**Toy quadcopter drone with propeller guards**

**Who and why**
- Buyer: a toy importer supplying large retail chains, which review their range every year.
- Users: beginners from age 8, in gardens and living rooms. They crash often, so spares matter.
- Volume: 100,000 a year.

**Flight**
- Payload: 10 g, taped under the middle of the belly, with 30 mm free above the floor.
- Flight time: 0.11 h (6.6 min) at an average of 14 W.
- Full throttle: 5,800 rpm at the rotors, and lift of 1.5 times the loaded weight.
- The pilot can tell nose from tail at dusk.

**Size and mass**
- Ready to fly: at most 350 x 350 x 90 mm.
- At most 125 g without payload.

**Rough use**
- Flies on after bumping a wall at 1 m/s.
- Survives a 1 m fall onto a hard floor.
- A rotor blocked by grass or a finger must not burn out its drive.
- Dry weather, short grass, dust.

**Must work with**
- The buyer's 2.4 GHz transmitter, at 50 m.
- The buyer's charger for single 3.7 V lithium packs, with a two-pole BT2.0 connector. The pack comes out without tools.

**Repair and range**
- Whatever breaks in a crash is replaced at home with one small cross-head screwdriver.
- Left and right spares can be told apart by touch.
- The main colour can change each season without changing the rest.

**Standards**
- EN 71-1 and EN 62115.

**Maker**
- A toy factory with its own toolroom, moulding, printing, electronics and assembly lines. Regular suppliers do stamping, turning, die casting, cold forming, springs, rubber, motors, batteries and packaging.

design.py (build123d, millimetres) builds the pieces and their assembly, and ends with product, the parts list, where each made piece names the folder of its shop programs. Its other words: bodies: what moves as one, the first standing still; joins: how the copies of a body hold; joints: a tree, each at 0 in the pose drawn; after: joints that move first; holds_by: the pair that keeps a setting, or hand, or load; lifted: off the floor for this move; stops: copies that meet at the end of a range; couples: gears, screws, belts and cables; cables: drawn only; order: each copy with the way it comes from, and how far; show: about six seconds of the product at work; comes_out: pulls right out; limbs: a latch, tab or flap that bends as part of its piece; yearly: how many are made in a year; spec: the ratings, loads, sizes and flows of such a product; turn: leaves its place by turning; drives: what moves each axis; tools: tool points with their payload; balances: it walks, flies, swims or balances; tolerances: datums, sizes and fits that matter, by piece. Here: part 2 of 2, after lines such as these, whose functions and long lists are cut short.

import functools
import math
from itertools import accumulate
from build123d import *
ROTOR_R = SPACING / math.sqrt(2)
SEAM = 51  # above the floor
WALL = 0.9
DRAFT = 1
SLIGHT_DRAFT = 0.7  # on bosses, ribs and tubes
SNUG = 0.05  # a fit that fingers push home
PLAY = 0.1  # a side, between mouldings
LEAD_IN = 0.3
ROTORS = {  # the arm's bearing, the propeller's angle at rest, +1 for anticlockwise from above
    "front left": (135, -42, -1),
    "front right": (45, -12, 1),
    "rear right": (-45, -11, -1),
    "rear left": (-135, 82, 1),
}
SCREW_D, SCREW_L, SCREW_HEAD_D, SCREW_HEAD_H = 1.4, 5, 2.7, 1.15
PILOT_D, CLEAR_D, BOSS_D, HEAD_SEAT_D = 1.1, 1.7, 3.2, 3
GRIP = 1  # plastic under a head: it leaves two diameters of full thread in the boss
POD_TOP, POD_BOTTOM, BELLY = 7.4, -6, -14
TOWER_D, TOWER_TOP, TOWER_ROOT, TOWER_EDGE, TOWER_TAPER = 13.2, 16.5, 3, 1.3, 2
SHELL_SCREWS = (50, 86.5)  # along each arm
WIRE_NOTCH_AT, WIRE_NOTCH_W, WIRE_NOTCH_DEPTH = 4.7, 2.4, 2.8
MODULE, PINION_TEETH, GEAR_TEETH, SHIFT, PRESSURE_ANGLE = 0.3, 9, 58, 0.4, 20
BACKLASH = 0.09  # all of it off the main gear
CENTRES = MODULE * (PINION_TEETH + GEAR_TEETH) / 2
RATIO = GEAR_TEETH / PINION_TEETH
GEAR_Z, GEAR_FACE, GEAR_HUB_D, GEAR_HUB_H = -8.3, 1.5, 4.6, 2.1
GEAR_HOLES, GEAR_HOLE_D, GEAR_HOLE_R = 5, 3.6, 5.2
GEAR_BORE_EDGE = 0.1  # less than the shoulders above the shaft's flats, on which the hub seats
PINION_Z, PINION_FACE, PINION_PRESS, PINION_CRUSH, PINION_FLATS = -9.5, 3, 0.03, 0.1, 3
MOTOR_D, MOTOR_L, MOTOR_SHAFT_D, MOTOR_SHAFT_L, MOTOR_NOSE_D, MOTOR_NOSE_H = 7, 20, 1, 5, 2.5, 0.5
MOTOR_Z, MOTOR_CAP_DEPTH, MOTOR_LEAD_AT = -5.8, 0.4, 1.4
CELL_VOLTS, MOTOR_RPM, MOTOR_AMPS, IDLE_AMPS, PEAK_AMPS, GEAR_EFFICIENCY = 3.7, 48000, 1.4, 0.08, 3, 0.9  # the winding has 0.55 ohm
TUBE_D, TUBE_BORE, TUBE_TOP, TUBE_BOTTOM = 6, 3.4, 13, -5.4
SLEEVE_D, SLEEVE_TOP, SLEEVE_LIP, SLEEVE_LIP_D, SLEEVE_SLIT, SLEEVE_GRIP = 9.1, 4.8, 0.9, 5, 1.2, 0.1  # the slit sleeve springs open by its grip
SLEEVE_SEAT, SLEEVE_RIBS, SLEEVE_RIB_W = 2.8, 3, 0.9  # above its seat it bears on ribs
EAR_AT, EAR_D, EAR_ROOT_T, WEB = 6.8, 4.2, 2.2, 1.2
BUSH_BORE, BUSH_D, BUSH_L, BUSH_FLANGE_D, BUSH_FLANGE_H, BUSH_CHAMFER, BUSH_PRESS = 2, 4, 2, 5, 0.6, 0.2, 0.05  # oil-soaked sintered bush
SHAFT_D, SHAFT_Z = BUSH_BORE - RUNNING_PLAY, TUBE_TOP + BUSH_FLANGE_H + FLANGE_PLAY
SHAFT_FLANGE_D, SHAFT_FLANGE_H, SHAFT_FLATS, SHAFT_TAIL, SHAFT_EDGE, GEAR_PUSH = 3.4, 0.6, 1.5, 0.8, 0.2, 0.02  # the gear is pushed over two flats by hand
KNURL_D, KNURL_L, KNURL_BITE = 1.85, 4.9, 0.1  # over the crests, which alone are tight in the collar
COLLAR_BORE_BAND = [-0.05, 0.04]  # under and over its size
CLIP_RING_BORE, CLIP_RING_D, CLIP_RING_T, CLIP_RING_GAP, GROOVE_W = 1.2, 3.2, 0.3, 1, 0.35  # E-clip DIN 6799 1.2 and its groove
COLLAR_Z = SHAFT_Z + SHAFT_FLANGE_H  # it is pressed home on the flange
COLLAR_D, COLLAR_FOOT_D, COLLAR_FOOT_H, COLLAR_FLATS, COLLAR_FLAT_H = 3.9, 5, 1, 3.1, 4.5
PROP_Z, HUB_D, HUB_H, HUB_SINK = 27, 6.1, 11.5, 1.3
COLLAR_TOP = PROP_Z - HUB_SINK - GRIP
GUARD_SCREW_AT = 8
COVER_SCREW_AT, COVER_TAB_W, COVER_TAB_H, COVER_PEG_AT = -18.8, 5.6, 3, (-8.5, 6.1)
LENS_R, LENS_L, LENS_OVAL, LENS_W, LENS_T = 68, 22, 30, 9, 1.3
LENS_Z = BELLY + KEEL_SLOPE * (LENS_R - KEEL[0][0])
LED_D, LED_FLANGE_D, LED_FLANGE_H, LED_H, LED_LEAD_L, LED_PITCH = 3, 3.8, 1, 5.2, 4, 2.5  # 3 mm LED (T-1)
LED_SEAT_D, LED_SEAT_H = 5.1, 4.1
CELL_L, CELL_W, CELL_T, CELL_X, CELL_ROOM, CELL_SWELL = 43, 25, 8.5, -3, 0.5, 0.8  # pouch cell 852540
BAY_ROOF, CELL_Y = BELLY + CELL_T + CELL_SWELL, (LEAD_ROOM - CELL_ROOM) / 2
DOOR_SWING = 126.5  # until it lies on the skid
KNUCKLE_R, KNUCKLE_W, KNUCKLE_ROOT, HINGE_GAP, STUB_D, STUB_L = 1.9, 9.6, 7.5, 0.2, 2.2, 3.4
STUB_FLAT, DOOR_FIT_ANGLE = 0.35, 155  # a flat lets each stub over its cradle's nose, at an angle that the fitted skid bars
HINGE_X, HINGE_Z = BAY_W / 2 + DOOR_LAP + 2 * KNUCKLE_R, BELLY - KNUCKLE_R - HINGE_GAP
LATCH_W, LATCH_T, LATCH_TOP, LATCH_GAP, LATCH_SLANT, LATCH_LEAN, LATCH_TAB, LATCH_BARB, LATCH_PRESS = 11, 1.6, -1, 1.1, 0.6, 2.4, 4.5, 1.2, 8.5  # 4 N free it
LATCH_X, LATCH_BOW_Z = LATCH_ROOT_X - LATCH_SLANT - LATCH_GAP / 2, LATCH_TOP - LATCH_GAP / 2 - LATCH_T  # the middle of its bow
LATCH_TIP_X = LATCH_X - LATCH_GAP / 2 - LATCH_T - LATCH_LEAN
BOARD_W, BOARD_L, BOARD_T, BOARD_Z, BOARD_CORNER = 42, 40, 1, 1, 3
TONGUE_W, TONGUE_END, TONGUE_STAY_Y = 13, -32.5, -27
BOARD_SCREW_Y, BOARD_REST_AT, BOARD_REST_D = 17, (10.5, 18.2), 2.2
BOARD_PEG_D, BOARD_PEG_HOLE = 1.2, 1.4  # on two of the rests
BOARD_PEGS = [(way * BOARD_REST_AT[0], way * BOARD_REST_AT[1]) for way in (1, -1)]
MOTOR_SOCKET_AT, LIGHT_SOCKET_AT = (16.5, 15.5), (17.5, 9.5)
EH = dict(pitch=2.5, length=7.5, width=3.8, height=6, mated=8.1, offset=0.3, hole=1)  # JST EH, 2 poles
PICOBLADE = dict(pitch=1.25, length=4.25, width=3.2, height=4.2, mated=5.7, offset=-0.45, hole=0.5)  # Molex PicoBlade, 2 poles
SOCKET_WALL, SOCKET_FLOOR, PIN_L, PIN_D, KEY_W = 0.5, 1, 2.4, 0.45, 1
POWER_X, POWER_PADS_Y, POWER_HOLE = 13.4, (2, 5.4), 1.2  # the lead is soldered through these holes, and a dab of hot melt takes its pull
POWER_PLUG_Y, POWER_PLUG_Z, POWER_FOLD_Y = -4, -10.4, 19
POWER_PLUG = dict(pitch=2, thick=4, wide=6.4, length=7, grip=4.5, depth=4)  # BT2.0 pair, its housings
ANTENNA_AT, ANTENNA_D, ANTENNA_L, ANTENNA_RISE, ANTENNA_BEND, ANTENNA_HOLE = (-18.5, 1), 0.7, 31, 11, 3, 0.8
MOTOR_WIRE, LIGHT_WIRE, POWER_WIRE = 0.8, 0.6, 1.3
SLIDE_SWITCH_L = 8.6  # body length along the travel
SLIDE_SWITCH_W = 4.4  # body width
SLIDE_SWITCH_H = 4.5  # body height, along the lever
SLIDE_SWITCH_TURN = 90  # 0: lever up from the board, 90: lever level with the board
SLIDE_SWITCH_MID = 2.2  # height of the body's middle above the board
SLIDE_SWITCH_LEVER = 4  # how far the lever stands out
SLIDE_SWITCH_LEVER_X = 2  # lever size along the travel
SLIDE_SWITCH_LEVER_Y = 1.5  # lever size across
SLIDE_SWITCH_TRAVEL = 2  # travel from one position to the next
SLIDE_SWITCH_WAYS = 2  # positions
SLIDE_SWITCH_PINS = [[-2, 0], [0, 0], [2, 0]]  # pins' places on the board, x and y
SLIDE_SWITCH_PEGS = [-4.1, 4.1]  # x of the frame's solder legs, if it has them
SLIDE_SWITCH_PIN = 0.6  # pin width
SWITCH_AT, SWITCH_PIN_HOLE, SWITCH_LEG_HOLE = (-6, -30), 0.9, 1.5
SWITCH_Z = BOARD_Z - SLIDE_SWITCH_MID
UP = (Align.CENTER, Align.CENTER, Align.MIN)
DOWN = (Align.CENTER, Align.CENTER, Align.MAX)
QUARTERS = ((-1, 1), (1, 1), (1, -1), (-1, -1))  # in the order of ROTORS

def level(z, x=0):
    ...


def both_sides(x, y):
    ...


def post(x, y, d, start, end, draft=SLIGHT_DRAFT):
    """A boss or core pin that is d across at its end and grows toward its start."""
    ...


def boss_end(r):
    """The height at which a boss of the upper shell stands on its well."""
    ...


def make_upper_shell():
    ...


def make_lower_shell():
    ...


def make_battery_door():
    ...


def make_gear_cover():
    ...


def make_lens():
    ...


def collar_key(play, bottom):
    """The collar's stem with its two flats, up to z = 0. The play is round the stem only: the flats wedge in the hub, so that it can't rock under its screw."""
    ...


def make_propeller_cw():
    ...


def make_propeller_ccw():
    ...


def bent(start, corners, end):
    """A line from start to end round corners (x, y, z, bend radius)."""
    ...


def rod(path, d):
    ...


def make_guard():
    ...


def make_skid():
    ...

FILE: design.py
def make_motor_holder():
    with BuildPart() as relief:
        add(post(0, 0, MOTOR_D + PLAY, SLEEVE_TOP, MOTOR_Z + SLEEVE_SEAT))
        with PolarLocations(MOTOR_D / 2, SLEEVE_RIBS):
            Box(2 * SLEEVE_RIB_W, SLEEVE_RIB_W, 2 * MOTOR_L, mode=Mode.SUBTRACT)
    with BuildPart() as holder:
        with BuildSketch():
            SlotCenterToCenter(2 * EAR_AT, EAR_D, rotation=90)
            with both_sides(0, EAR_AT):
                Circle(CLEAR_D / 2, mode=Mode.SUBTRACT)
        extrude(amount=GRIP)
        with BuildSketch():  # the ears are thicker between the screws' heads
            Rectangle(EAR_D - 2 * LEAD_IN, 2 * EAR_AT - HEAD_SEAT_D)
        extrude(amount=EAR_ROOT_T, taper=DRAFT)
        for x, d, ends in ((0, TUBE_D, (TUBE_TOP, TUBE_BOTTOM)), (-CENTRES, SLEEVE_D, (SLEEVE_TOP, MOTOR_Z - SLEEVE_LIP))):
            for end in ends:
                with BuildSketch(level(0, x)):
                    Circle(d / 2)
                extrude(amount=end, taper=SLIGHT_DRAFT)
        for end in (SLEEVE_TOP - 1, TUBE_BOTTOM + 1):
            with BuildSketch(level(0, -CENTRES / 2)):
                Rectangle(CENTRES, WEB)
            extrude(amount=end, taper=SLIGHT_DRAFT)
        with Locations((-CENTRES - 1, 0, MOTOR_Z)):  # the lip leaves the main gear free
            Box(SLEEVE_D, 2 * SLEEVE_D, SLEEVE_LIP, align=(Align.MIN, Align.CENTER, Align.MAX), mode=Mode.SUBTRACT)
        with Locations((-CENTRES, 0, SLEEVE_TOP)):
            Hole(SLEEVE_LIP_D / 2)
            CounterSinkHole((MOTOR_D - SLEEVE_GRIP) / 2, MOTOR_D / 2 + 2 * PLAY, SLEEVE_TOP - MOTOR_Z, 40)
        with Locations((-CENTRES, 0, 0)):
            add(relief.part, mode=Mode.SUBTRACT)
        for end in (SLEEVE_TOP, MOTOR_Z - SLEEVE_LIP):  # the slit faces away from the gear
            with BuildSketch(level(0, -CENTRES - MOTOR_D / 2)):
                Rectangle(MOTOR_D / 2, SLEEVE_SLIT)
            extrude(amount=end, taper=-DRAFT, mode=Mode.SUBTRACT)
        for end, way in ((TUBE_TOP, 1), (TUBE_BOTTOM, -1)):
            add(post(0, 0, TUBE_BORE, end, 0), mode=Mode.SUBTRACT)
            with Locations(Plane((0, 0, end), z_dir=(0, 0, way))):
                CounterSinkHole((BUSH_D - BUSH_PRESS) / 2, BUSH_D / 2 + PLAY, BUSH_L + LEAD_IN, 40)
    return holder.part


def gear_outline(teeth, shift, thinned=0):
    """Involute teeth, the first of them on +x."""
    alpha, pitch_r = math.radians(PRESSURE_ANGLE), MODULE * teeth / 2
    base_r, root_r, tip_r = pitch_r * math.cos(alpha), pitch_r - MODULE * (1.35 - shift), pitch_r + MODULE * (0.95 + shift)
    involute = lambda r: math.tan(a := math.acos(min(base_r / r, 1))) - a
    half = (MODULE * (math.pi / 2 + 2 * shift * math.tan(alpha)) - thinned) / (2 * pitch_r) + involute(pitch_r)
    start = max(base_r, root_r)
    with BuildSketch() as outline:
        with BuildLine():
            for k in range(teeth):
                at = lambda r, side, tooth=k: Vector(r, 0).rotate(Axis.Z, 360 * tooth / teeth + side * math.degrees(half - involute(r)))
                for side in (1, -1):
                    ThreePointArc(at(start, side), at((start + tip_r) / 2, side), at(tip_r, side))
                    if root_r < start:
                        Line(at(root_r, side), at(start, side))
                Line(at(tip_r, -1), at(tip_r, 1))
                Line(at(root_r, 1), at(root_r, -1, k + 1))
        make_face()
    return outline.sketch


def make_main_gear():
    with BuildPart() as gear:
        extrude(gear_outline(GEAR_TEETH, -SHIFT, BACKLASH), amount=GEAR_FACE, dir=(0, 0, 1))
        Cylinder(GEAR_HUB_D / 2, GEAR_HUB_H, align=UP)
        fillet(gear.edges(Select.NEW).filter_by(GeomType.CIRCLE), LEAD_IN)
        with PolarLocations(GEAR_HOLE_R, GEAR_HOLES):
            Hole(GEAR_HOLE_D / 2)
        with BuildSketch():
            Circle((SHAFT_D - GEAR_PUSH) / 2)
            Rectangle(2 * SHAFT_D, SHAFT_FLATS - GEAR_PUSH, mode=Mode.INTERSECT)
        extrude(amount=GEAR_HUB_H, mode=Mode.SUBTRACT)
        chamfer(gear.faces().sort_by(Axis.Z)[-1].inner_wires()[0].edges(), GEAR_BORE_EDGE)
    return gear.part


def make_pinion():
    with BuildPart() as pinion:
        extrude(gear_outline(PINION_TEETH, SHIFT), amount=PINION_FACE, dir=(0, 0, 1))
        with BuildSketch():  # three flats in the bore crush on the motor's smooth shaft
            Circle((MOTOR_SHAFT_D - PINION_PRESS) / 2)
            RegularPolygon((MOTOR_SHAFT_D - PINION_CRUSH) / 2, PINION_FLATS, major_radius=False, mode=Mode.INTERSECT)
        extrude(amount=PINION_FACE, mode=Mode.SUBTRACT)
    return pinion.part


def shaft_profile(journal_d=SHAFT_D, seat_d=KNURL_D):
    """(radius, z) from the tail to the top, with the flange's underside at z = 0."""
    stub, journal, seat, flange = SHAFT_FLATS / 2, journal_d / 2, seat_d / 2, SHAFT_FLANGE_D / 2
    step, tail, top = GEAR_Z - SHAFT_Z, GEAR_Z - GROOVE_W - SHAFT_TAIL - SHAFT_Z, SHAFT_FLANGE_H + KNURL_L
    return [(0, tail), (stub - SHAFT_EDGE, tail), (stub, tail + SHAFT_EDGE), (stub, step), (journal, step + 2 * SHAFT_EDGE), (journal, 0),
            (flange - PLAY, 0), (flange, PLAY), (flange, SHAFT_FLANGE_H - PLAY), (flange - PLAY, SHAFT_FLANGE_H),
            (seat, SHAFT_FLANGE_H), (seat, top - LEAD_IN), (seat - SHAFT_EDGE, top), (0, top)]


def make_rotor_shaft():
    with BuildPart() as shaft:  # knurled under the collar
        with BuildSketch(Plane.XZ):
            Polygon(*shaft_profile(), align=None)
            with Locations((CLIP_RING_BORE / 2, GEAR_Z - SHAFT_Z)):
                Rectangle(SHAFT_D, GROOVE_W, align=(Align.MIN, Align.MAX), mode=Mode.SUBTRACT)
        revolve(axis=Axis.Z)
        with BuildSketch(level(GEAR_Z + GEAR_HUB_H - SHAFT_Z)), both_sides(0, (SHAFT_FLATS + SHAFT_D) / 2):
            Rectangle(SHAFT_D, SHAFT_D)
        extrude(amount=-GEAR_HUB_H, mode=Mode.SUBTRACT)
    return shaft.part


def make_shaft_collar():
    height = COLLAR_TOP - COLLAR_Z
    with BuildPart() as collar:
        with Locations((0, 0, height)):
            add(collar_key(0, -height))
            Hole(PILOT_D / 2)
        chamfer(collar.faces().sort_by(Axis.Z)[-1].outer_wire().edges(), LEAD_IN)
        Cylinder(COLLAR_FOOT_D / 2, COLLAR_FOOT_H, align=UP)
        with Locations(Plane.XY.reverse()):
            CounterSinkHole((KNURL_D - KNURL_BITE) / 2, KNURL_D / 2 + LEAD_IN / 2, KNURL_L + LEAD_IN, 60)
    return collar.part


def board_outline():
    """Corner points, anticlockwise."""
    x, y, c, left, right = BOARD_W / 2, BOARD_L / 2, BOARD_CORNER / 2, SWITCH_AT[0] - TONGUE_W / 2, SWITCH_AT[0] + TONGUE_W / 2
    return [(x, c - y), (x, y - c), (x - c, y), (c - x, y), (-x, y - c), (-x, c - y), (c - x, -y), (left - c, -y), (left, -y - c),
            (left, TONGUE_END), (right, TONGUE_END), (right, -y - c), (right + c, -y), (x - c, -y)]


def make_flight_board():
    with BuildPart() as board:
        with BuildSketch():
            Polygon(*board_outline(), align=None)
            with both_sides(0, BOARD_SCREW_Y):
                Circle(CLEAR_D / 2, mode=Mode.SUBTRACT)
            for (x, y), kind in ((MOTOR_SOCKET_AT, EH), (LIGHT_SOCKET_AT, PICOBLADE)):
                with GridLocations(2 * x, 2 * y, 2, 2), GridLocations(kind["pitch"], 0, 2, 1):
                    Circle(kind["hole"] / 2, mode=Mode.SUBTRACT)
            for places, d in (([x for x, _ in SLIDE_SWITCH_PINS], SWITCH_PIN_HOLE), (SLIDE_SWITCH_PEGS, SWITCH_LEG_HOLE)):
                with Locations(*[(SWITCH_AT[0] + x, SWITCH_AT[1]) for x in places]):
                    Circle(d / 2, mode=Mode.SUBTRACT)
            with Locations(*[(POWER_X, y) for y in POWER_PADS_Y]):
                Circle(POWER_HOLE / 2, mode=Mode.SUBTRACT)
            with Locations(*BOARD_PEGS):
                Circle(BOARD_PEG_HOLE / 2, mode=Mode.SUBTRACT)
            with Locations(ANTENNA_AT):
                Circle(ANTENNA_HOLE / 2, mode=Mode.SUBTRACT)
        extrude(amount=BOARD_T)
    return board.part


# Bought pieces


def make_motor_can():
    with BuildPart() as can:
        Cylinder(MOTOR_D / 2, MOTOR_L, align=UP)
        fillet(can.edges().group_by(Axis.Z)[0], 0.4)
        Cylinder(MOTOR_NOSE_D / 2, MOTOR_NOSE_H, align=DOWN)
        with Locations((0, 0, MOTOR_L)):
            Hole(MOTOR_D / 2 - 0.5, MOTOR_CAP_DEPTH)
        with Locations((0, 0, -MOTOR_NOSE_H)):
            Cylinder(MOTOR_SHAFT_D / 2 + 0.03, MOTOR_L - 1.5, align=UP, mode=Mode.SUBTRACT)
    return can.part


def make_motor_shaft():
    with BuildPart() as shaft:
        with Locations((0, 0, -MOTOR_SHAFT_L)):
            Cylinder(MOTOR_SHAFT_D / 2, MOTOR_SHAFT_L + MOTOR_L - 3, align=UP)
        chamfer(shaft.edges().group_by(Axis.Z)[0], 0.1)
    return shaft.part


def make_screw():
    with BuildPart() as screw:
        Cylinder(SCREW_HEAD_D / 2, SCREW_HEAD_H, align=UP)
        fillet(screw.edges().group_by(Axis.Z)[-1], SCREW_HEAD_H / 2)
        Cylinder(SCREW_D / 2, SCREW_L, align=DOWN)
        chamfer(screw.edges().group_by(Axis.Z)[0], 0.8 * SCREW_D, 0.4 * SCREW_D, reference=screw.faces().filter_by(GeomType.CYLINDER).sort_by(Axis.Z)[0])
        with Locations((0, 0, SCREW_HEAD_H)), PolarLocations(0, 2, 0, 180):
            Box(SCREW_D + 0.2, 0.35, 0.7, align=DOWN, mode=Mode.SUBTRACT)
    return screw.part


def make_bush():
    with BuildPart() as bush:
        Cylinder(BUSH_FLANGE_D / 2, BUSH_FLANGE_H, align=UP)
        Cylinder(BUSH_D / 2, BUSH_L, align=DOWN)
        chamfer(bush.edges().group_by(Axis.Z)[0], BUSH_CHAMFER)
        Hole(BUSH_BORE / 2)
        chamfer(bush.faces().filter_by(Axis.Z).edges().filter_by(lambda edge: edge.radius < BUSH_BORE / 2 + PLAY), BUSH_CHAMFER)
    return bush.part


def make_gear_clip():
    with BuildPart() as clip:  # its mouth faces -x
        with BuildSketch():
            Circle(CLIP_RING_D / 2)
            Circle(CLIP_RING_BORE / 2, mode=Mode.SUBTRACT)
            Rectangle(CLIP_RING_D, CLIP_RING_GAP, align=(Align.MAX, Align.CENTER), mode=Mode.SUBTRACT)
            with PolarLocations(CLIP_RING_BORE * 0.6, 2, -65, 260):
                Circle(CLIP_RING_T, mode=Mode.SUBTRACT)
        extrude(amount=CLIP_RING_T)
    return clip.part


def make_led():
    with BuildPart() as led:
        Cylinder(LED_D / 2, LED_H, align=UP)
        fillet(led.edges().group_by(Axis.Z)[-1], LED_D / 2 - PLAY)
        Cylinder(LED_FLANGE_D / 2, LED_FLANGE_H, align=UP)
        with GridLocations(LED_PITCH, 0, 2, 1):
            Box(0.5, 0.5, LED_LEAD_L, align=DOWN)
    return led.part


def make_cell():
    with BuildPart() as cell:
        Box(CELL_W, CELL_L, CELL_T, align=UP)
        fillet(cell.edges().filter_by(Axis.Y), CELL_T / 4)
        chamfer(cell.faces().filter_by(Axis.Y).edges(), 0.6)
    return cell.part


def socket(kind):
    """An upright header, with its pins on the x axis and a slot for the plug's key."""
    with BuildPart() as header:
        with Locations((0, -kind["offset"], 0)):
            Box(kind["length"], kind["width"], kind["height"], align=UP)
            with Locations((0, 0, SOCKET_FLOOR)):
                Box(kind["length"] - 2 * SOCKET_WALL, kind["width"] - 2 * SOCKET_WALL, kind["height"], align=UP, mode=Mode.SUBTRACT)
            with Locations((0, kind["width"] / 2, kind["height"] / 2)):
                Box(KEY_W + PLAY, kind["width"], kind["height"], align=UP, mode=Mode.SUBTRACT)
        with GridLocations(kind["pitch"], 0, 2, 1):
            Cylinder(PIN_D / 2, PIN_L, align=DOWN)
    return header.part


def plug(kind):
    with BuildPart() as housing:
        with Locations((0, -kind["offset"], kind["height"])):
            Box(kind["length"], kind["width"], kind["mated"] - kind["height"], align=UP)
            Box(kind["length"] - 2 * SOCKET_WALL + SNUG, kind["width"] - 2 * SOCKET_WALL + SNUG, kind["height"] - SOCKET_FLOOR, align=DOWN)
            with Locations((0, kind["width"] / 4, 0)):
                Box(KEY_W, kind["width"] / 2, kind["height"] / 2 - PLAY, align=DOWN)
    return housing.part


def make_motor_socket():
    return socket(EH)


def make_motor_plug():
    return plug(EH)


def make_light_socket():
    return socket(PICOBLADE)


def make_light_plug():
    return plug(PICOBLADE)


def power_nose(tight):
    """The part of the cell's plug that enters the socket; two cut corners key it."""
    with BuildPart() as nose:
        Box(POWER_PLUG["thick"] - 2 * SOCKET_WALL + tight, POWER_PLUG["wide"] - 2 * SOCKET_WALL + tight, POWER_PLUG["depth"], align=UP)
        chamfer(nose.edges().filter_by(Axis.Z).group_by(Axis.X)[0], KEY_W)
    return nose.part


def make_cell_plug():
    with BuildPart() as housing:
        Box(POWER_PLUG["thick"], POWER_PLUG["wide"], POWER_PLUG["grip"], align=DOWN)
        add(power_nose(SNUG))
    return housing.part


def make_power_socket():
    with BuildPart() as housing:
        Box(POWER_PLUG["thick"], POWER_PLUG["wide"], POWER_PLUG["length"], align=UP)
        add(power_nose(0), mode=Mode.SUBTRACT)
    return housing.part


def make_slide_switch_body():
    run = SLIDE_SWITCH_TRAVEL * (SLIDE_SWITCH_WAYS - 1)
    with BuildPart() as body:
        with Locations(Location((0, 0, SLIDE_SWITCH_MID), (SLIDE_SWITCH_TURN, 0, 0))):
            Box(SLIDE_SWITCH_L - 0.4, SLIDE_SWITCH_W - 0.4, SLIDE_SWITCH_H)  # base
            with Locations((0, 0, 0.4)):
                Box(SLIDE_SWITCH_L, SLIDE_SWITCH_W, SLIDE_SWITCH_H - 0.8)  # steel frame folded round it
            with Locations((0, 0, SLIDE_SWITCH_H / 2)):
                Box(SLIDE_SWITCH_LEVER_X + run + 0.2, SLIDE_SWITCH_LEVER_Y + 0.2, 2, mode=Mode.SUBTRACT)
        with Locations(*[(x, y, -1.2) for x, y in SLIDE_SWITCH_PINS]):
            Box(SLIDE_SWITCH_PIN, 0.4, 4)
        for x in SLIDE_SWITCH_PEGS:
            with Locations((x, 0, -1)):
                Box(0.3, 1.1, 4)
    return body.part


def make_slide_switch_lever():
    with BuildPart() as lever:  # drawn at the -x end of its travel
        with Locations(Location((-SLIDE_SWITCH_TRAVEL * (SLIDE_SWITCH_WAYS - 1) / 2, 0, SLIDE_SWITCH_MID), (SLIDE_SWITCH_TURN, 0, 0))):
            with Locations((0, 0, SLIDE_SWITCH_H / 2 - 0.95)):
                Box(SLIDE_SWITCH_LEVER_X, SLIDE_SWITCH_LEVER_Y, SLIDE_SWITCH_LEVER + 0.95, align=(Align.CENTER, Align.CENTER, Align.MIN))
    return lever.part


def make_antenna():
    return rod(bent((0, 0, -BOARD_T), [(0, 0, ANTENNA_RISE, ANTENNA_BEND)], (ANTENNA_L - ANTENNA_RISE, 0, ANTENNA_RISE)), ANTENNA_D)


# Places in the product
BODY = Pos(0, 0, SEAM)
ARMS = [BODY * Rot(0, 0, bearing) for bearing, _, _ in ROTORS.values()]
PODS = [arm * Pos(ROTOR_R, 0, 0) for arm in ARMS]
SPUN = [pod * Rot(0, 0, angle - bearing) for pod, (bearing, angle, _) in zip(PODS, ROTORS.values())]
FLIP = Rot(180, 0, 0)
MOTORS = [pod * Pos(-CENTRES, 0, MOTOR_Z) for pod in PODS]
BOARD_TOP = BODY * Pos(0, 0, BOARD_Z + BOARD_T)
MOTOR_SOCKETS, LIGHT_SOCKETS = ([BOARD_TOP * Pos(i * x, j * y) * Rot(0, 0, 90 - 90 * i) for i, j in QUARTERS] for x, y in (MOTOR_SOCKET_AT, LIGHT_SOCKET_AT))
LEDS = [arm * Pos(LENS_R, 0, LENS_Z + LED_SEAT_H + LED_FLANGE_H) * Rot(180, 0, 90) for arm in ARMS]
SWITCH = BODY * Pos(*SWITCH_AT, BOARD_Z) * Rot(0, 180, 0)
POWER = BODY * Pos(POWER_X, POWER_PLUG_Y, POWER_PLUG_Z) * Rot(-90, 0, 0)

if __name__ == "__main__":
    screw, bush, guard, skid, cover, lens, led = make_screw(), make_bush(), make_guard(), make_skid(), make_gear_cover(), make_lens(), make_led()
    holder, gear, pinion, shaft, collar = make_motor_holder(), make_main_gear(), make_pinion(), make_rotor_shaft(), make_shaft_collar()
    can, motor_shaft, propeller_cw, propeller_ccw, gear_clip = make_motor_can(), make_motor_shaft(), make_propeller_cw(), make_propeller_ccw(), make_gear_clip()
    motor_socket, motor_plug, light_socket, light_plug = make_motor_socket(), make_motor_plug(), make_light_socket(), make_light_plug()
    assembly = Compound(children=[
        BODY * make_lower_shell(),  # Lower shell-1
        BODY * make_upper_shell(),  # Upper shell-1
        BODY * make_battery_door(),  # Battery door-1
        *[BODY * Rot(0, 0, turn) * skid for turn in (0, 180)],  # Skid
        *[pod * Pos(0, 0, POD_TOP) * guard for pod in PODS],  # Guard
        *[pod * Pos(0, 0, POD_BOTTOM) * cover for pod in PODS],  # Gear cover
        *[pod * holder for pod in PODS],  # Motor holder
        *[pod * end * bush for end in (Pos(0, 0, TUBE_TOP), Pos(0, 0, TUBE_BOTTOM) * FLIP) for pod in PODS],  # Bush
        *[place * can for place in MOTORS[0::2]],  # Motor CW
        *[place * can for place in MOTORS[1::2]],  # Motor CCW
        *[place * motor_shaft for place in MOTORS[0::2]],  # Motor shaft CW
        *[place * motor_shaft for place in MOTORS[1::2]],  # Motor shaft CCW
        *[pod * Pos(-CENTRES, 0, PINION_Z) * Rot(0, 0, 180) * pinion for pod in PODS],  # Pinion
        *[pod * Pos(0, 0, GEAR_Z) * gear for pod in PODS],  # Main gear
        *[pod * Pos(0, 0, SHAFT_Z) * shaft for pod in PODS],  # Rotor shaft
        *[pod * Pos(0, 0, GEAR_Z - CLIP_RING_T) * gear_clip for pod in PODS],  # Gear clip
        *[place * Pos(0, 0, COLLAR_Z) * collar for place in SPUN],  # Shaft collar
        *[place * Pos(0, 0, PROP_Z) * propeller_cw for place in SPUN[0::2]],  # Propeller CW
        *[place * Pos(0, 0, PROP_Z) * propeller_ccw for place in SPUN[1::2]],  # Propeller CCW
        *[arm * Pos(LENS_R, 0, LENS_Z) * lens for arm in ARMS],  # Lens
        *[place * led for place in LEDS[:2]],  # Front LED
        *[place * led for place in LEDS[2:]],  # Rear LED
        BODY * Pos(0, 0, BOARD_Z) * make_flight_board(),  # Flight board-1
        *[place * motor_socket for place in MOTOR_SOCKETS],  # Motor socket
        *[place * motor_plug for place in MOTOR_SOCKETS],  # Motor plug
        *[place * light_socket for place in LIGHT_SOCKETS],  # Light socket
        *[place * light_plug for place in LIGHT_SOCKETS],  # Light plug
        SWITCH * make_slide_switch_body(),  # Switch body-1
        SWITCH * make_slide_switch_lever(),  # Switch lever-1
        BOARD_TOP * Pos(*ANTENNA_AT) * make_antenna(),  # Antenna-1
        BODY * Pos(CELL_X, CELL_Y, BELLY) * make_cell(),  # Battery-1
        POWER * make_cell_plug(),  # Battery plug-1
        POWER * make_power_socket(),  # Power socket-1
        *[place * Pos(0, 0, PROP_Z - HUB_SINK) * screw for place in SPUN],  # Propeller screw
        *[pod * Pos(GUARD_SCREW_AT, 0, POD_TOP + GRIP) * screw for pod in PODS],  # Guard screw
        *[pod * Pos(0, side * EAR_AT, GRIP) * screw for pod in PODS for side in (1, -1)],  # Holder screw
        *[pod * Pos(COVER_SCREW_AT, 0, POD_BOTTOM - GRIP) * FLIP * screw for pod in PODS],  # Cover screw
        *[arm * Pos(r, 0, boss_end(r) - GRIP) * FLIP * screw for arm in ARMS for r in SHELL_SCREWS],  # Shell screw
        *[BOARD_TOP * Pos(0, side * BOARD_SCREW_Y) * screw for side in (1, -1)],  # Board screw
    ])


def spot(place, x=0, y=0, z=0):
    return [round(v, 3) for v in (place * Pos(x, y, z)).position]


def numbers(name, *which):
    return [f"{name}-{n}" for n in which or (1, 2, 3, 4)]


def made(folder, material, finish):
    return {"folder": folder, "material": material, "finish": finish}


def bought(name, material, finish, grams):
    return {"bought": name, "material": material, "finish": finish, "grams": grams}


def wire(d, colour, points, on_frame=None):
    """A lead along (point, heading) pairs that count from the seam; after the first on_frame of them it moves with the battery."""
    through = [[spot(BODY, *p), [round(v, 3) for v in Vector(way).normalized()]] for p, way in points]
    return {"d": d, "finish": f"{colour} plastic", "through": [["frame" if on_frame is None or n < on_frame else "battery", *stop] for n, stop in enumerate(through)]}


def arm_wire(quarter, d, colour, socket_at, kind, pole, run):
    """A lead from its plug on the board out along one arm; run is laid out along the front right arm."""
    start = Vector(socket_at[0] + pole * kind["pitch"] / 2, socket_at[1], BOARD_Z + BOARD_T + kind["mated"])
    out = Vector(1, 1).normalized()
    points = [(start, (0, 0, 1)), (start + (out + (0, 0, 1)) * 3.8 * d, out), *[(Vector(p).rotate(Axis.Z, 45), Vector(way).rotate(Axis.Z, 45)) for p, way in run]]
    turned = lambda v: (Vector(v).X * quarter[0], Vector(v).Y * quarter[1], Vector(v).Z)
    return wire(d, colour, [(turned(p), turned(way)) for p, way in points])


def on_arc(radius, *angles):
    return [(radius * math.cos(math.radians(a)), radius * math.sin(math.radians(a))) for a in angles]


def motor_run(pole):
    across, side, tower = WIRE_NOTCH_AT - pole * MOTOR_WIRE * 0.6, -pole * MOTOR_LEAD_AT, ROTOR_R - CENTRES - MOTOR_D / 2 - 1.4 * MOTOR_WIRE
    bend, cap, low = 3.3 * MOTOR_WIRE, TOWER_TOP - WALL - MOTOR_WIRE * 0.6, -WIRE_NOTCH_DEPTH / 2
    return [((SHELL_SCREWS[0] - 2, across, low), (1, 0, 0)), ((SHELL_SCREWS[1] - 1, across, low), (1, 0, 0)), ((tower - bend - 3, 2.8 + side / 2, 2.4), (1, -0.7, 0.8)),
            ((tower, side, POD_TOP), (0, 0, 1)), *[((tower + bend + x, side, cap - bend + z), (z, 0, -x)) for x, z in on_arc(bend, 180, 135, 90)],
            ((ROTOR_R - CENTRES + 1, side, MOTOR_Z + MOTOR_L - MOTOR_CAP_DEPTH), (1, 0, -1))]


def light_run(pole):
    across, top = -WIRE_NOTCH_AT - pole * LIGHT_WIRE * 0.7, LENS_Z + LED_SEAT_H + LED_FLANGE_H + LED_LEAD_L
    return [((SHELL_SCREWS[0] - 1, across, -WIRE_NOTCH_DEPTH / 2), (1, 0, 0)), ((LENS_R - 3, -pole * LED_PITCH / 2, top + 3), (1, 0, 0)), ((LENS_R, -pole * LED_PITCH / 2, top), (0, 0, -1))]


def power_wires(colour, pole):
    """The cell's own lead, out of its end face, and the power lead: its fold in the bay lets the socket hang out far enough for two hands."""
    z, pad, bend, lane = POWER_PLUG_Z + pole * POWER_PLUG["pitch"] / 2, POWER_PADS_Y[pole < 0], 3 * POWER_WIRE, POWER_X - pole * (POWER_WIRE + PLAY) / 2
    cell_end, fold = CELL_Y - CELL_L / 2, BELLY + POWER_WIRE / 2 + SNUG + bend
    cell_lead = [*[((CELL_X + pole * POWER_WIRE + bend + x, cell_end + y, z), (-y, x, 0)) for x, y in on_arc(bend, 180, 225, 270)],
                 *[((POWER_X - bend + x, cell_end + y, z), (-y, x, 0)) for x, y in on_arc(bend, 270, 315, 360)], ((POWER_X, POWER_PLUG_Y - POWER_PLUG["grip"], z), (0, 1, 0))]
    level_out = fold + bend - (POWER_WIRE + PLAY) * (pole > 0)
    power_lead = [((POWER_X, pad, BOARD_Z), (0, 0, -1)), *[((POWER_X, pad + bend + y, level_out + bend + h), (0, -h, y)) for y, h in on_arc(bend, 180, 225, 270)],
                  *[((lane, POWER_FOLD_Y + y, fold + h), (0, h, -y)) for y, h in on_arc(bend, 90, 45, 0, -45, -90)], ((POWER_X, POWER_PLUG_Y + POWER_PLUG["length"], z), (0, -1, 0))]
    return [wire(POWER_WIRE, colour, cell_lead, 0), wire(POWER_WIRE, colour, power_lead, len(power_lead) - 3)]


HANDS = ["CW" if hand < 0 else "CCW" for _, _, hand in ROTORS.values()]
PROPELLERS = [f"Propeller {hand}-{k // 2 + 1}" for k, hand in enumerate(HANDS)]
# A motor's hand is that seen on its shaft's end. Standing head down reverses it and the mesh reverses it again, so each propeller has the motor of its own hand.
CANS = [f"Motor {hand}-{k // 2 + 1}" for k, hand in enumerate(HANDS)]
LEADS = {"CW": ("red", "blue"), "CCW": ("white", "black")}  # plus, minus
SPINDLES = [name.replace("Motor", "Motor shaft") for name in CANS]
LAMPS = numbers("Front LED", 1, 2) + numbers("Rear LED", 1, 2)
MOTOR_NAMES = {hand: f"coreless motor 7 x 20, shaft 1, {CELL_VOLTS} V, {MOTOR_RPM} rpm, {MOTOR_AMPS} A, {plus} and {minus} leads 110 long" for hand, (plus, minus) in LEADS.items()}
SWITCH_NAME = "slide switch SPDT, 8.6 x 4.4, 2 mm travel, lever 4, right angle"
SCREW = {"bought": f"TAPPING {SCREW_D}x{SCREW_L}", "finish": "blackened steel"}
RED, WHITE = "#e2301c plastic", "white plastic"
ABOVE, BELOW = [0, 0, 1], [0, 0, -1]
# A propeller lifts 31 g at 4500 rpm and takes 0.0033 N m there; both grow with the square of its speed.
# Hover: 4300 rpm, 0.003 N m, 0.8 A, 2.5 V at the motor. Full speed: 51 g, 0.0055 N m, 1.4 A, 3.6 V at the motor.
FULL_RPM = 5800
TORQUE_PER_AMP = CELL_VOLTS / (MOTOR_RPM * math.pi / 30) * RATIO * GEAR_EFFICIENCY  # at the rotor, N m
RATED_TORQUE, PEAK_TORQUE = round((MOTOR_AMPS - IDLE_AMPS) * TORQUE_PER_AMP, 4), round((PEAK_AMPS - IDLE_AMPS) * TORQUE_PER_AMP, 3)


def put(copies, way, travel):
    return {"put": copies, "from": way, "travel": travel}


def flight(seconds, *turns):
    return {"move": {f"{name} rotor": 360 * n * hand for (name, (_, _, hand)), n in zip(ROTORS.items(), turns)}, "seconds": seconds, "steady": True}


product = {
    "name": "Toy quadcopter drone with propeller guards",
    "yearly": 100000,
    "pieces": {
        "Lower shell": made("lower_shell", "ABS", WHITE),
        "Upper shell": made("upper_shell", "ABS", RED),
        "Battery door": made("battery_door", "ABS", WHITE),
        "Skid": made("skid", "PP", WHITE),
        "Guard": made("guard", "PP", WHITE),
        "Gear cover": made("gear_cover", "ABS", WHITE),
        "Motor holder": made("motor_holder", "acetal (POM)", WHITE),
        "Pinion": made("pinion", "PA6", WHITE),
        "Main gear": made("main_gear", "acetal (POM)", WHITE),
        "Rotor shaft": made("rotor_shaft", "stainless steel 304", "stainless steel"),
        "Shaft collar": made("shaft_collar", "acetal (POM)", WHITE),
        "Propeller CW": made("propeller_cw", "PP", WHITE),
        "Propeller CCW": made("propeller_ccw", "PP", WHITE),
        "Lens": made("lens", "PC", "clear"),
        "Flight board": made("flight_board", "FR4", "green"),
        "Bush": bought(f"flanged sintered bush {BUSH_BORE} x {BUSH_D} x {BUSH_L + BUSH_FLANGE_H}, flange {BUSH_FLANGE_D} x {BUSH_FLANGE_H}", "sintered bronze SINT-A50, oil-soaked", "bronze", 0.19),
        "Gear clip": bought(f"E-clip DIN 6799, size {CLIP_RING_BORE}", "spring steel", "blackened steel", 0.01),
        **{f"Motor {hand}": bought(name, "steel, nickel plated", "nickel", 3.3) for hand, name in MOTOR_NAMES.items()},
        **{f"Motor shaft {hand}": bought(name, "stainless steel", "steel", 0.18) for hand, name in MOTOR_NAMES.items()},
        "Front LED": {"bought": "LED 3", "finish": "orange plastic"},
        "Rear LED": {"bought": "LED 3", "finish": "green plastic"},
        "Motor socket": bought("JST EH header B2B-EH-A, 2 poles, 3 A", "PA6", WHITE, 0.17),
        "Motor plug": bought("JST EH plug EHR-2, 2 poles, 3 A", "PA6", WHITE, 0.16),
        "Light socket": bought("Molex PicoBlade header 53047-0210, 2 poles, 1 A", "PA6", WHITE, 0.06),
        "Light plug": bought("Molex PicoBlade plug 51021-0200, 2 poles, 1 A", "PA6", WHITE, 0.04),
        "Switch body": bought(SWITCH_NAME, "zinc steel", "zinc steel", 0.37),
        "Switch lever": bought(SWITCH_NAME, "pom", "black plastic", 0.04),
        "Antenna": bought("wire antenna 2.4 GHz, 31 mm, insulated", "copper", WHITE, 0.05),
        "Battery": bought("lithium polymer battery 852540, 3.7 V, 0.55 Ah, 25 C, with protection board and thermistor", "cell in aluminium foil", "aluminium", 14),
        "Battery plug": bought("battery plug BT2.0, 2 poles, 9 A, 15 A in bursts", "PA6", WHITE, 0.25),
        "Power socket": bought("power lead socket BT2.0, 2 poles, 9 A, 15 A in bursts", "PA6", WHITE, 0.25),
        **{f"{use} screw": SCREW for use in ("Propeller", "Guard", "Holder", "Cover", "Shell", "Board")},
    },

    "bodies": {
        "frame": ["Lower shell-1"],
        **{f"{name} rotor": [PROPELLERS[k], *[f"{piece}-{k + 1}" for piece in ("Main gear", "Gear clip", "Rotor shaft", "Shaft collar", "Propeller screw")]] for k, name in enumerate(ROTORS)},
        **{f"{name} motor": [SPINDLES[k], f"Pinion-{k + 1}"] for k, name in enumerate(ROTORS)},
        "door": ["Battery door-1"],
        "battery": ["Battery-1", "Battery plug-1", "Power socket-1"],  # the plugs follow the cell on its lead, and are then pulled apart
        "switch": ["Switch lever-1"],
    },
    "joins": [
        *[join for n, can, spindle, lamp in zip((1, 2, 3, 4), CANS, SPINDLES, LAMPS) for join in (
            [f"Bush-{n}", f"Motor holder-{n}", "press"],
            [f"Bush-{n + 4}", f"Motor holder-{n}", "press"],
            [can, f"Motor holder-{n}", "press"],
            [f"Pinion-{n}", spindle, "press"],
            [f"Main gear-{n}", f"Rotor shaft-{n}", "press"],
            [f"Gear clip-{n}", f"Rotor shaft-{n}", "snap"],
            [f"Shaft collar-{n}", f"Rotor shaft-{n}", "press"],
            [f"Lens-{n}", "Lower shell-1", "snap"],
            [lamp, f"Lens-{n}", "glue"],  # hot melt
            [f"Motor socket-{n}", "Flight board-1", "solder"],
            [f"Light socket-{n}", "Flight board-1", "solder"],
            [f"Motor plug-{n}", f"Motor socket-{n}", "press"],  # plugs hold by their contacts and come out by hand
            [f"Light plug-{n}", f"Light socket-{n}", "press"],
        )],
        *[[skid, "Lower shell-1", "snap"] for skid in numbers("Skid", 1, 2)],
        ["Switch body-1", "Flight board-1", "solder"],
        ["Antenna-1", "Flight board-1", "solder"],
        ["Battery plug-1", "Power socket-1", "press"],  # a plug that is pulled for every charge
    ],
    "joints": [
        *[{"name": f"{name} rotor", "type": "hinge", "on": "frame", "moves": f"{name} rotor", "at": spot(pod), "axis": ABOVE} for name, pod in zip(ROTORS, PODS)],
        *[{"name": f"{name} motor", "type": "hinge", "on": "frame", "moves": f"{name} motor", "at": spot(motor), "axis": ABOVE} for name, motor in zip(ROTORS, MOTORS)],
        {"name": "door", "type": "hinge", "on": "frame", "moves": "door", "at": spot(BODY, HINGE_X, 0, HINGE_Z), "axis": [0, -1, 0], "range": [0, DOOR_SWING],
         "after": {"latch": LATCH_PRESS}, "holds_by": ["Battery door-1", "Lower shell-1"], "lifted": True},
        {"name": "battery", "type": "slide", "on": "frame", "moves": "battery", "at": spot(BODY, CELL_X, CELL_Y, BELLY), "axis": BELOW, "range": [-CELL_SWELL, CELL_T + 1],
         "after": {"latch": LATCH_PRESS, "door": DOOR_SWING}, "comes_out": True, "holds_by": ["Battery-1", "Battery door-1"], "lifted": True},
        {"name": "switch", "type": "slide", "on": "frame", "moves": "switch", "at": spot(BODY, *SWITCH_AT, SWITCH_Z), "axis": [-1, 0, 0], "range": [0, SLIDE_SWITCH_TRAVEL]},
    ],
    # The whole bow of the latch bends, not its free leg alone
    "limbs": [{"name": "latch", "of": "Battery door-1", "box": [[LATCH_TIP_X - 2, -LATCH_W, BELLY - LATCH_TAB - 1], [LATCH_X - LATCH_GAP / 4, LATCH_W, LATCH_BOW_Z]],
               "at": spot(BODY, LATCH_X - (LATCH_GAP + LATCH_T) / 2, 0, LATCH_BOW_Z), "axis": [0, -1, 0], "range": [0, LATCH_PRESS]}],
    "stops": [
        {"joint": "door", "at": 0, "between": ["Battery door-1", "Lower shell-1"]},
        {"joint": "door", "at": DOOR_SWING, "between": ["latch", "Skid-1"]},  # by the pressed latch; with that let go, by the door's edge 6 degrees later
        {"joint": "battery", "at": -CELL_SWELL, "between": ["Battery-1", "Lower shell-1"]},
        *[{"joint": "switch", "at": end, "between": ["Switch lever-1", "Switch body-1"]} for end in (0, SLIDE_SWITCH_TRAVEL)],
    ],
    "couples": [{"follows": f"{name} motor", "drive": f"{name} rotor", "ratio": -RATIO, "between": [f"Pinion-{k + 1}", f"Main gear-{k + 1}"]} for k, name in enumerate(ROTORS)],
    "drives": [{"joint": f"{name} rotor", "by": [CANS[k], SPINDLES[k]], "rated": RATED_TORQUE, "peak": PEAK_TORQUE, "speed": FULL_RPM * 6} for k, name in enumerate(ROTORS)],
    "tools": [{"on": "Battery door-1", "at": spot(BODY, 0, 0, BELLY - WALL), "payload_kg": 0.01}],
    "balances": True,
    # VBAT: the cell, 3.7 V, 3.2 A in hover, 5.6 A at full speed and 12 A for a tenth of a second, by its plug and the power lead (22 AWG) to J9 and the 15 A fuse F1. It is charged outside.
    # +3V0: regulator U4 behind the slide switch, 40 mA, for controller U1, gyro U2 and radio U3. With the switch off, pull-downs hold all motors off.
    # Motors: front left Q1 and J1, front right Q2 and J2, rear right Q3 and J3, rear left Q4 and J4; 1.4 A each, on two leads of 0.8 mm and a 3 A plug.
    # U1 reads each motor's current on its shunt (R41 to R44) and holds it to 3 A; a rotor that stays there for 0.3 s is blocked, and all four stop until the throttle is shut.
    # Lights: Q5 and a resistor each, J5 to J8 in the same order; 10 mA each, on two leads of 0.6 mm.
    "cables": [
        *[arm_wire(quarter, MOTOR_WIRE, colour, MOTOR_SOCKET_AT, EH, pole, motor_run(pole))
          for quarter, hand in zip(QUARTERS, HANDS) for pole, colour in zip((1, -1), LEADS[hand])],
        *[arm_wire(quarter, LIGHT_WIRE, colour, LIGHT_SOCKET_AT, PICOBLADE, pole, light_run(pole)) for quarter in QUARTERS for pole, colour in ((1, "red"), (-1, "black"))],
        *power_wires("red", 1),
        *power_wires("black", -1),
    ],
    "order": [
        put(["Lower shell-1"], ABOVE, 30),
        *[step for n, can, spindle in zip((1, 2, 3, 4), CANS, SPINDLES) for step in (
            {"group": f"motor {n}", "steps": [{"put": [can, spindle]}, put([f"Pinion-{n}"], BELOW, 6)]},
            {"group": f"drive {n}", "steps": [{"put": [f"Motor holder-{n}"]}, put([f"Bush-{n}"], ABOVE, 6), put([f"Bush-{n + 4}"], BELOW, 6), put([f"@motor {n}"], ABOVE, 25)]},
            put([f"@drive {n}"], ABOVE, 20),
        )],
        put(numbers("Holder screw", *range(1, 9)), ABOVE, 20),
        *[step for n in (1, 2, 3, 4) for step in (
            {"group": f"shaft {n}", "steps": [{"put": [f"Rotor shaft-{n}"]}, put([f"Shaft collar-{n}"], ABOVE, 10)]},
            put([f"@shaft {n}"], ABOVE, 30),
        )],
        put(numbers("Main gear"), BELOW, 8),
        *[put([f"Gear clip-{n}"], [i, j, 0], 6) for n, (i, j) in enumerate(QUARTERS, 1)],
        *[step for n, lamp in zip((1, 2, 3, 4), LAMPS) for step in (
            {"group": f"light {n}", "steps": [{"put": [f"Lens-{n}"]}, put([lamp], ABOVE, 10)]},
            put([f"@light {n}"], BELOW, 16),
        )],
        {"group": "board", "steps": [{"put": ["Flight board-1"]}, put(numbers("Motor socket") + numbers("Light socket") + ["Antenna-1"], ABOVE, 15), put(["Switch body-1", "Switch lever-1"], BELOW, 10)]},
        put(["Power socket-1"], ABOVE, 20),
        put(["@board"], ABOVE, 25),
        put(numbers("Board screw", 1, 2), ABOVE, 20),
        put(numbers("Motor plug") + numbers("Light plug"), ABOVE, 12),
        put(["Upper shell-1"], ABOVE, 35),
        put(numbers("Shell screw", *range(1, 9)), BELOW, 28),
        put(numbers("Gear cover"), BELOW, 10),
        put(numbers("Cover screw"), BELOW, 10),
        {"put": ["Battery plug-1"], "path": [[0, -POWER_PLUG["depth"] - 1, 0], [0, 0, -15]]},  # it hangs on the cell, and is mated outside the bay
        put(["Battery-1"], BELOW, 15),
        {"put": ["Battery door-1"], "turn": {"at": spot(BODY, HINGE_X, 0, HINGE_Z), "axis": [0, -1, 0], "angle": DOOR_FIT_ANGLE}, "path": [[0, 0, HINGE_GAP], [-4, 0, 0], [0, 0, -10]]},
        put(numbers("Guard"), ABOVE, 25),
        put(numbers("Guard screw"), ABOVE, 20),
        put(PROPELLERS, ABOVE, 15),
        put(numbers("Propeller screw"), ABOVE, 10),
        put(numbers("Skid", 1, 2), BELOW, 12),
    ],
    "show": [{"move": {"switch": SLIDE_SWITCH_TRAVEL}, "seconds": 0.5}, {"light": True, "seconds": 0.5}, flight(1.5, 1, 1, 1, 1), flight(1.5, 4, 4, 4, 4), flight(1.2, 6, 6, 8, 8), flight(1.3, 10, 8, 12, 10)],
    "tolerances": {"Shaft collar": {"features": [{"at": [0, 0, KNURL_L / 2], "size": COLLAR_BORE_BAND}]}},
    "spec": {"grams": 100, "size": [315, 315, 80], "volts": CELL_VOLTS, "watts": 14, "run_hours": 0.11, "rpm": FULL_RPM, "use": "toy, outdoor"},
}
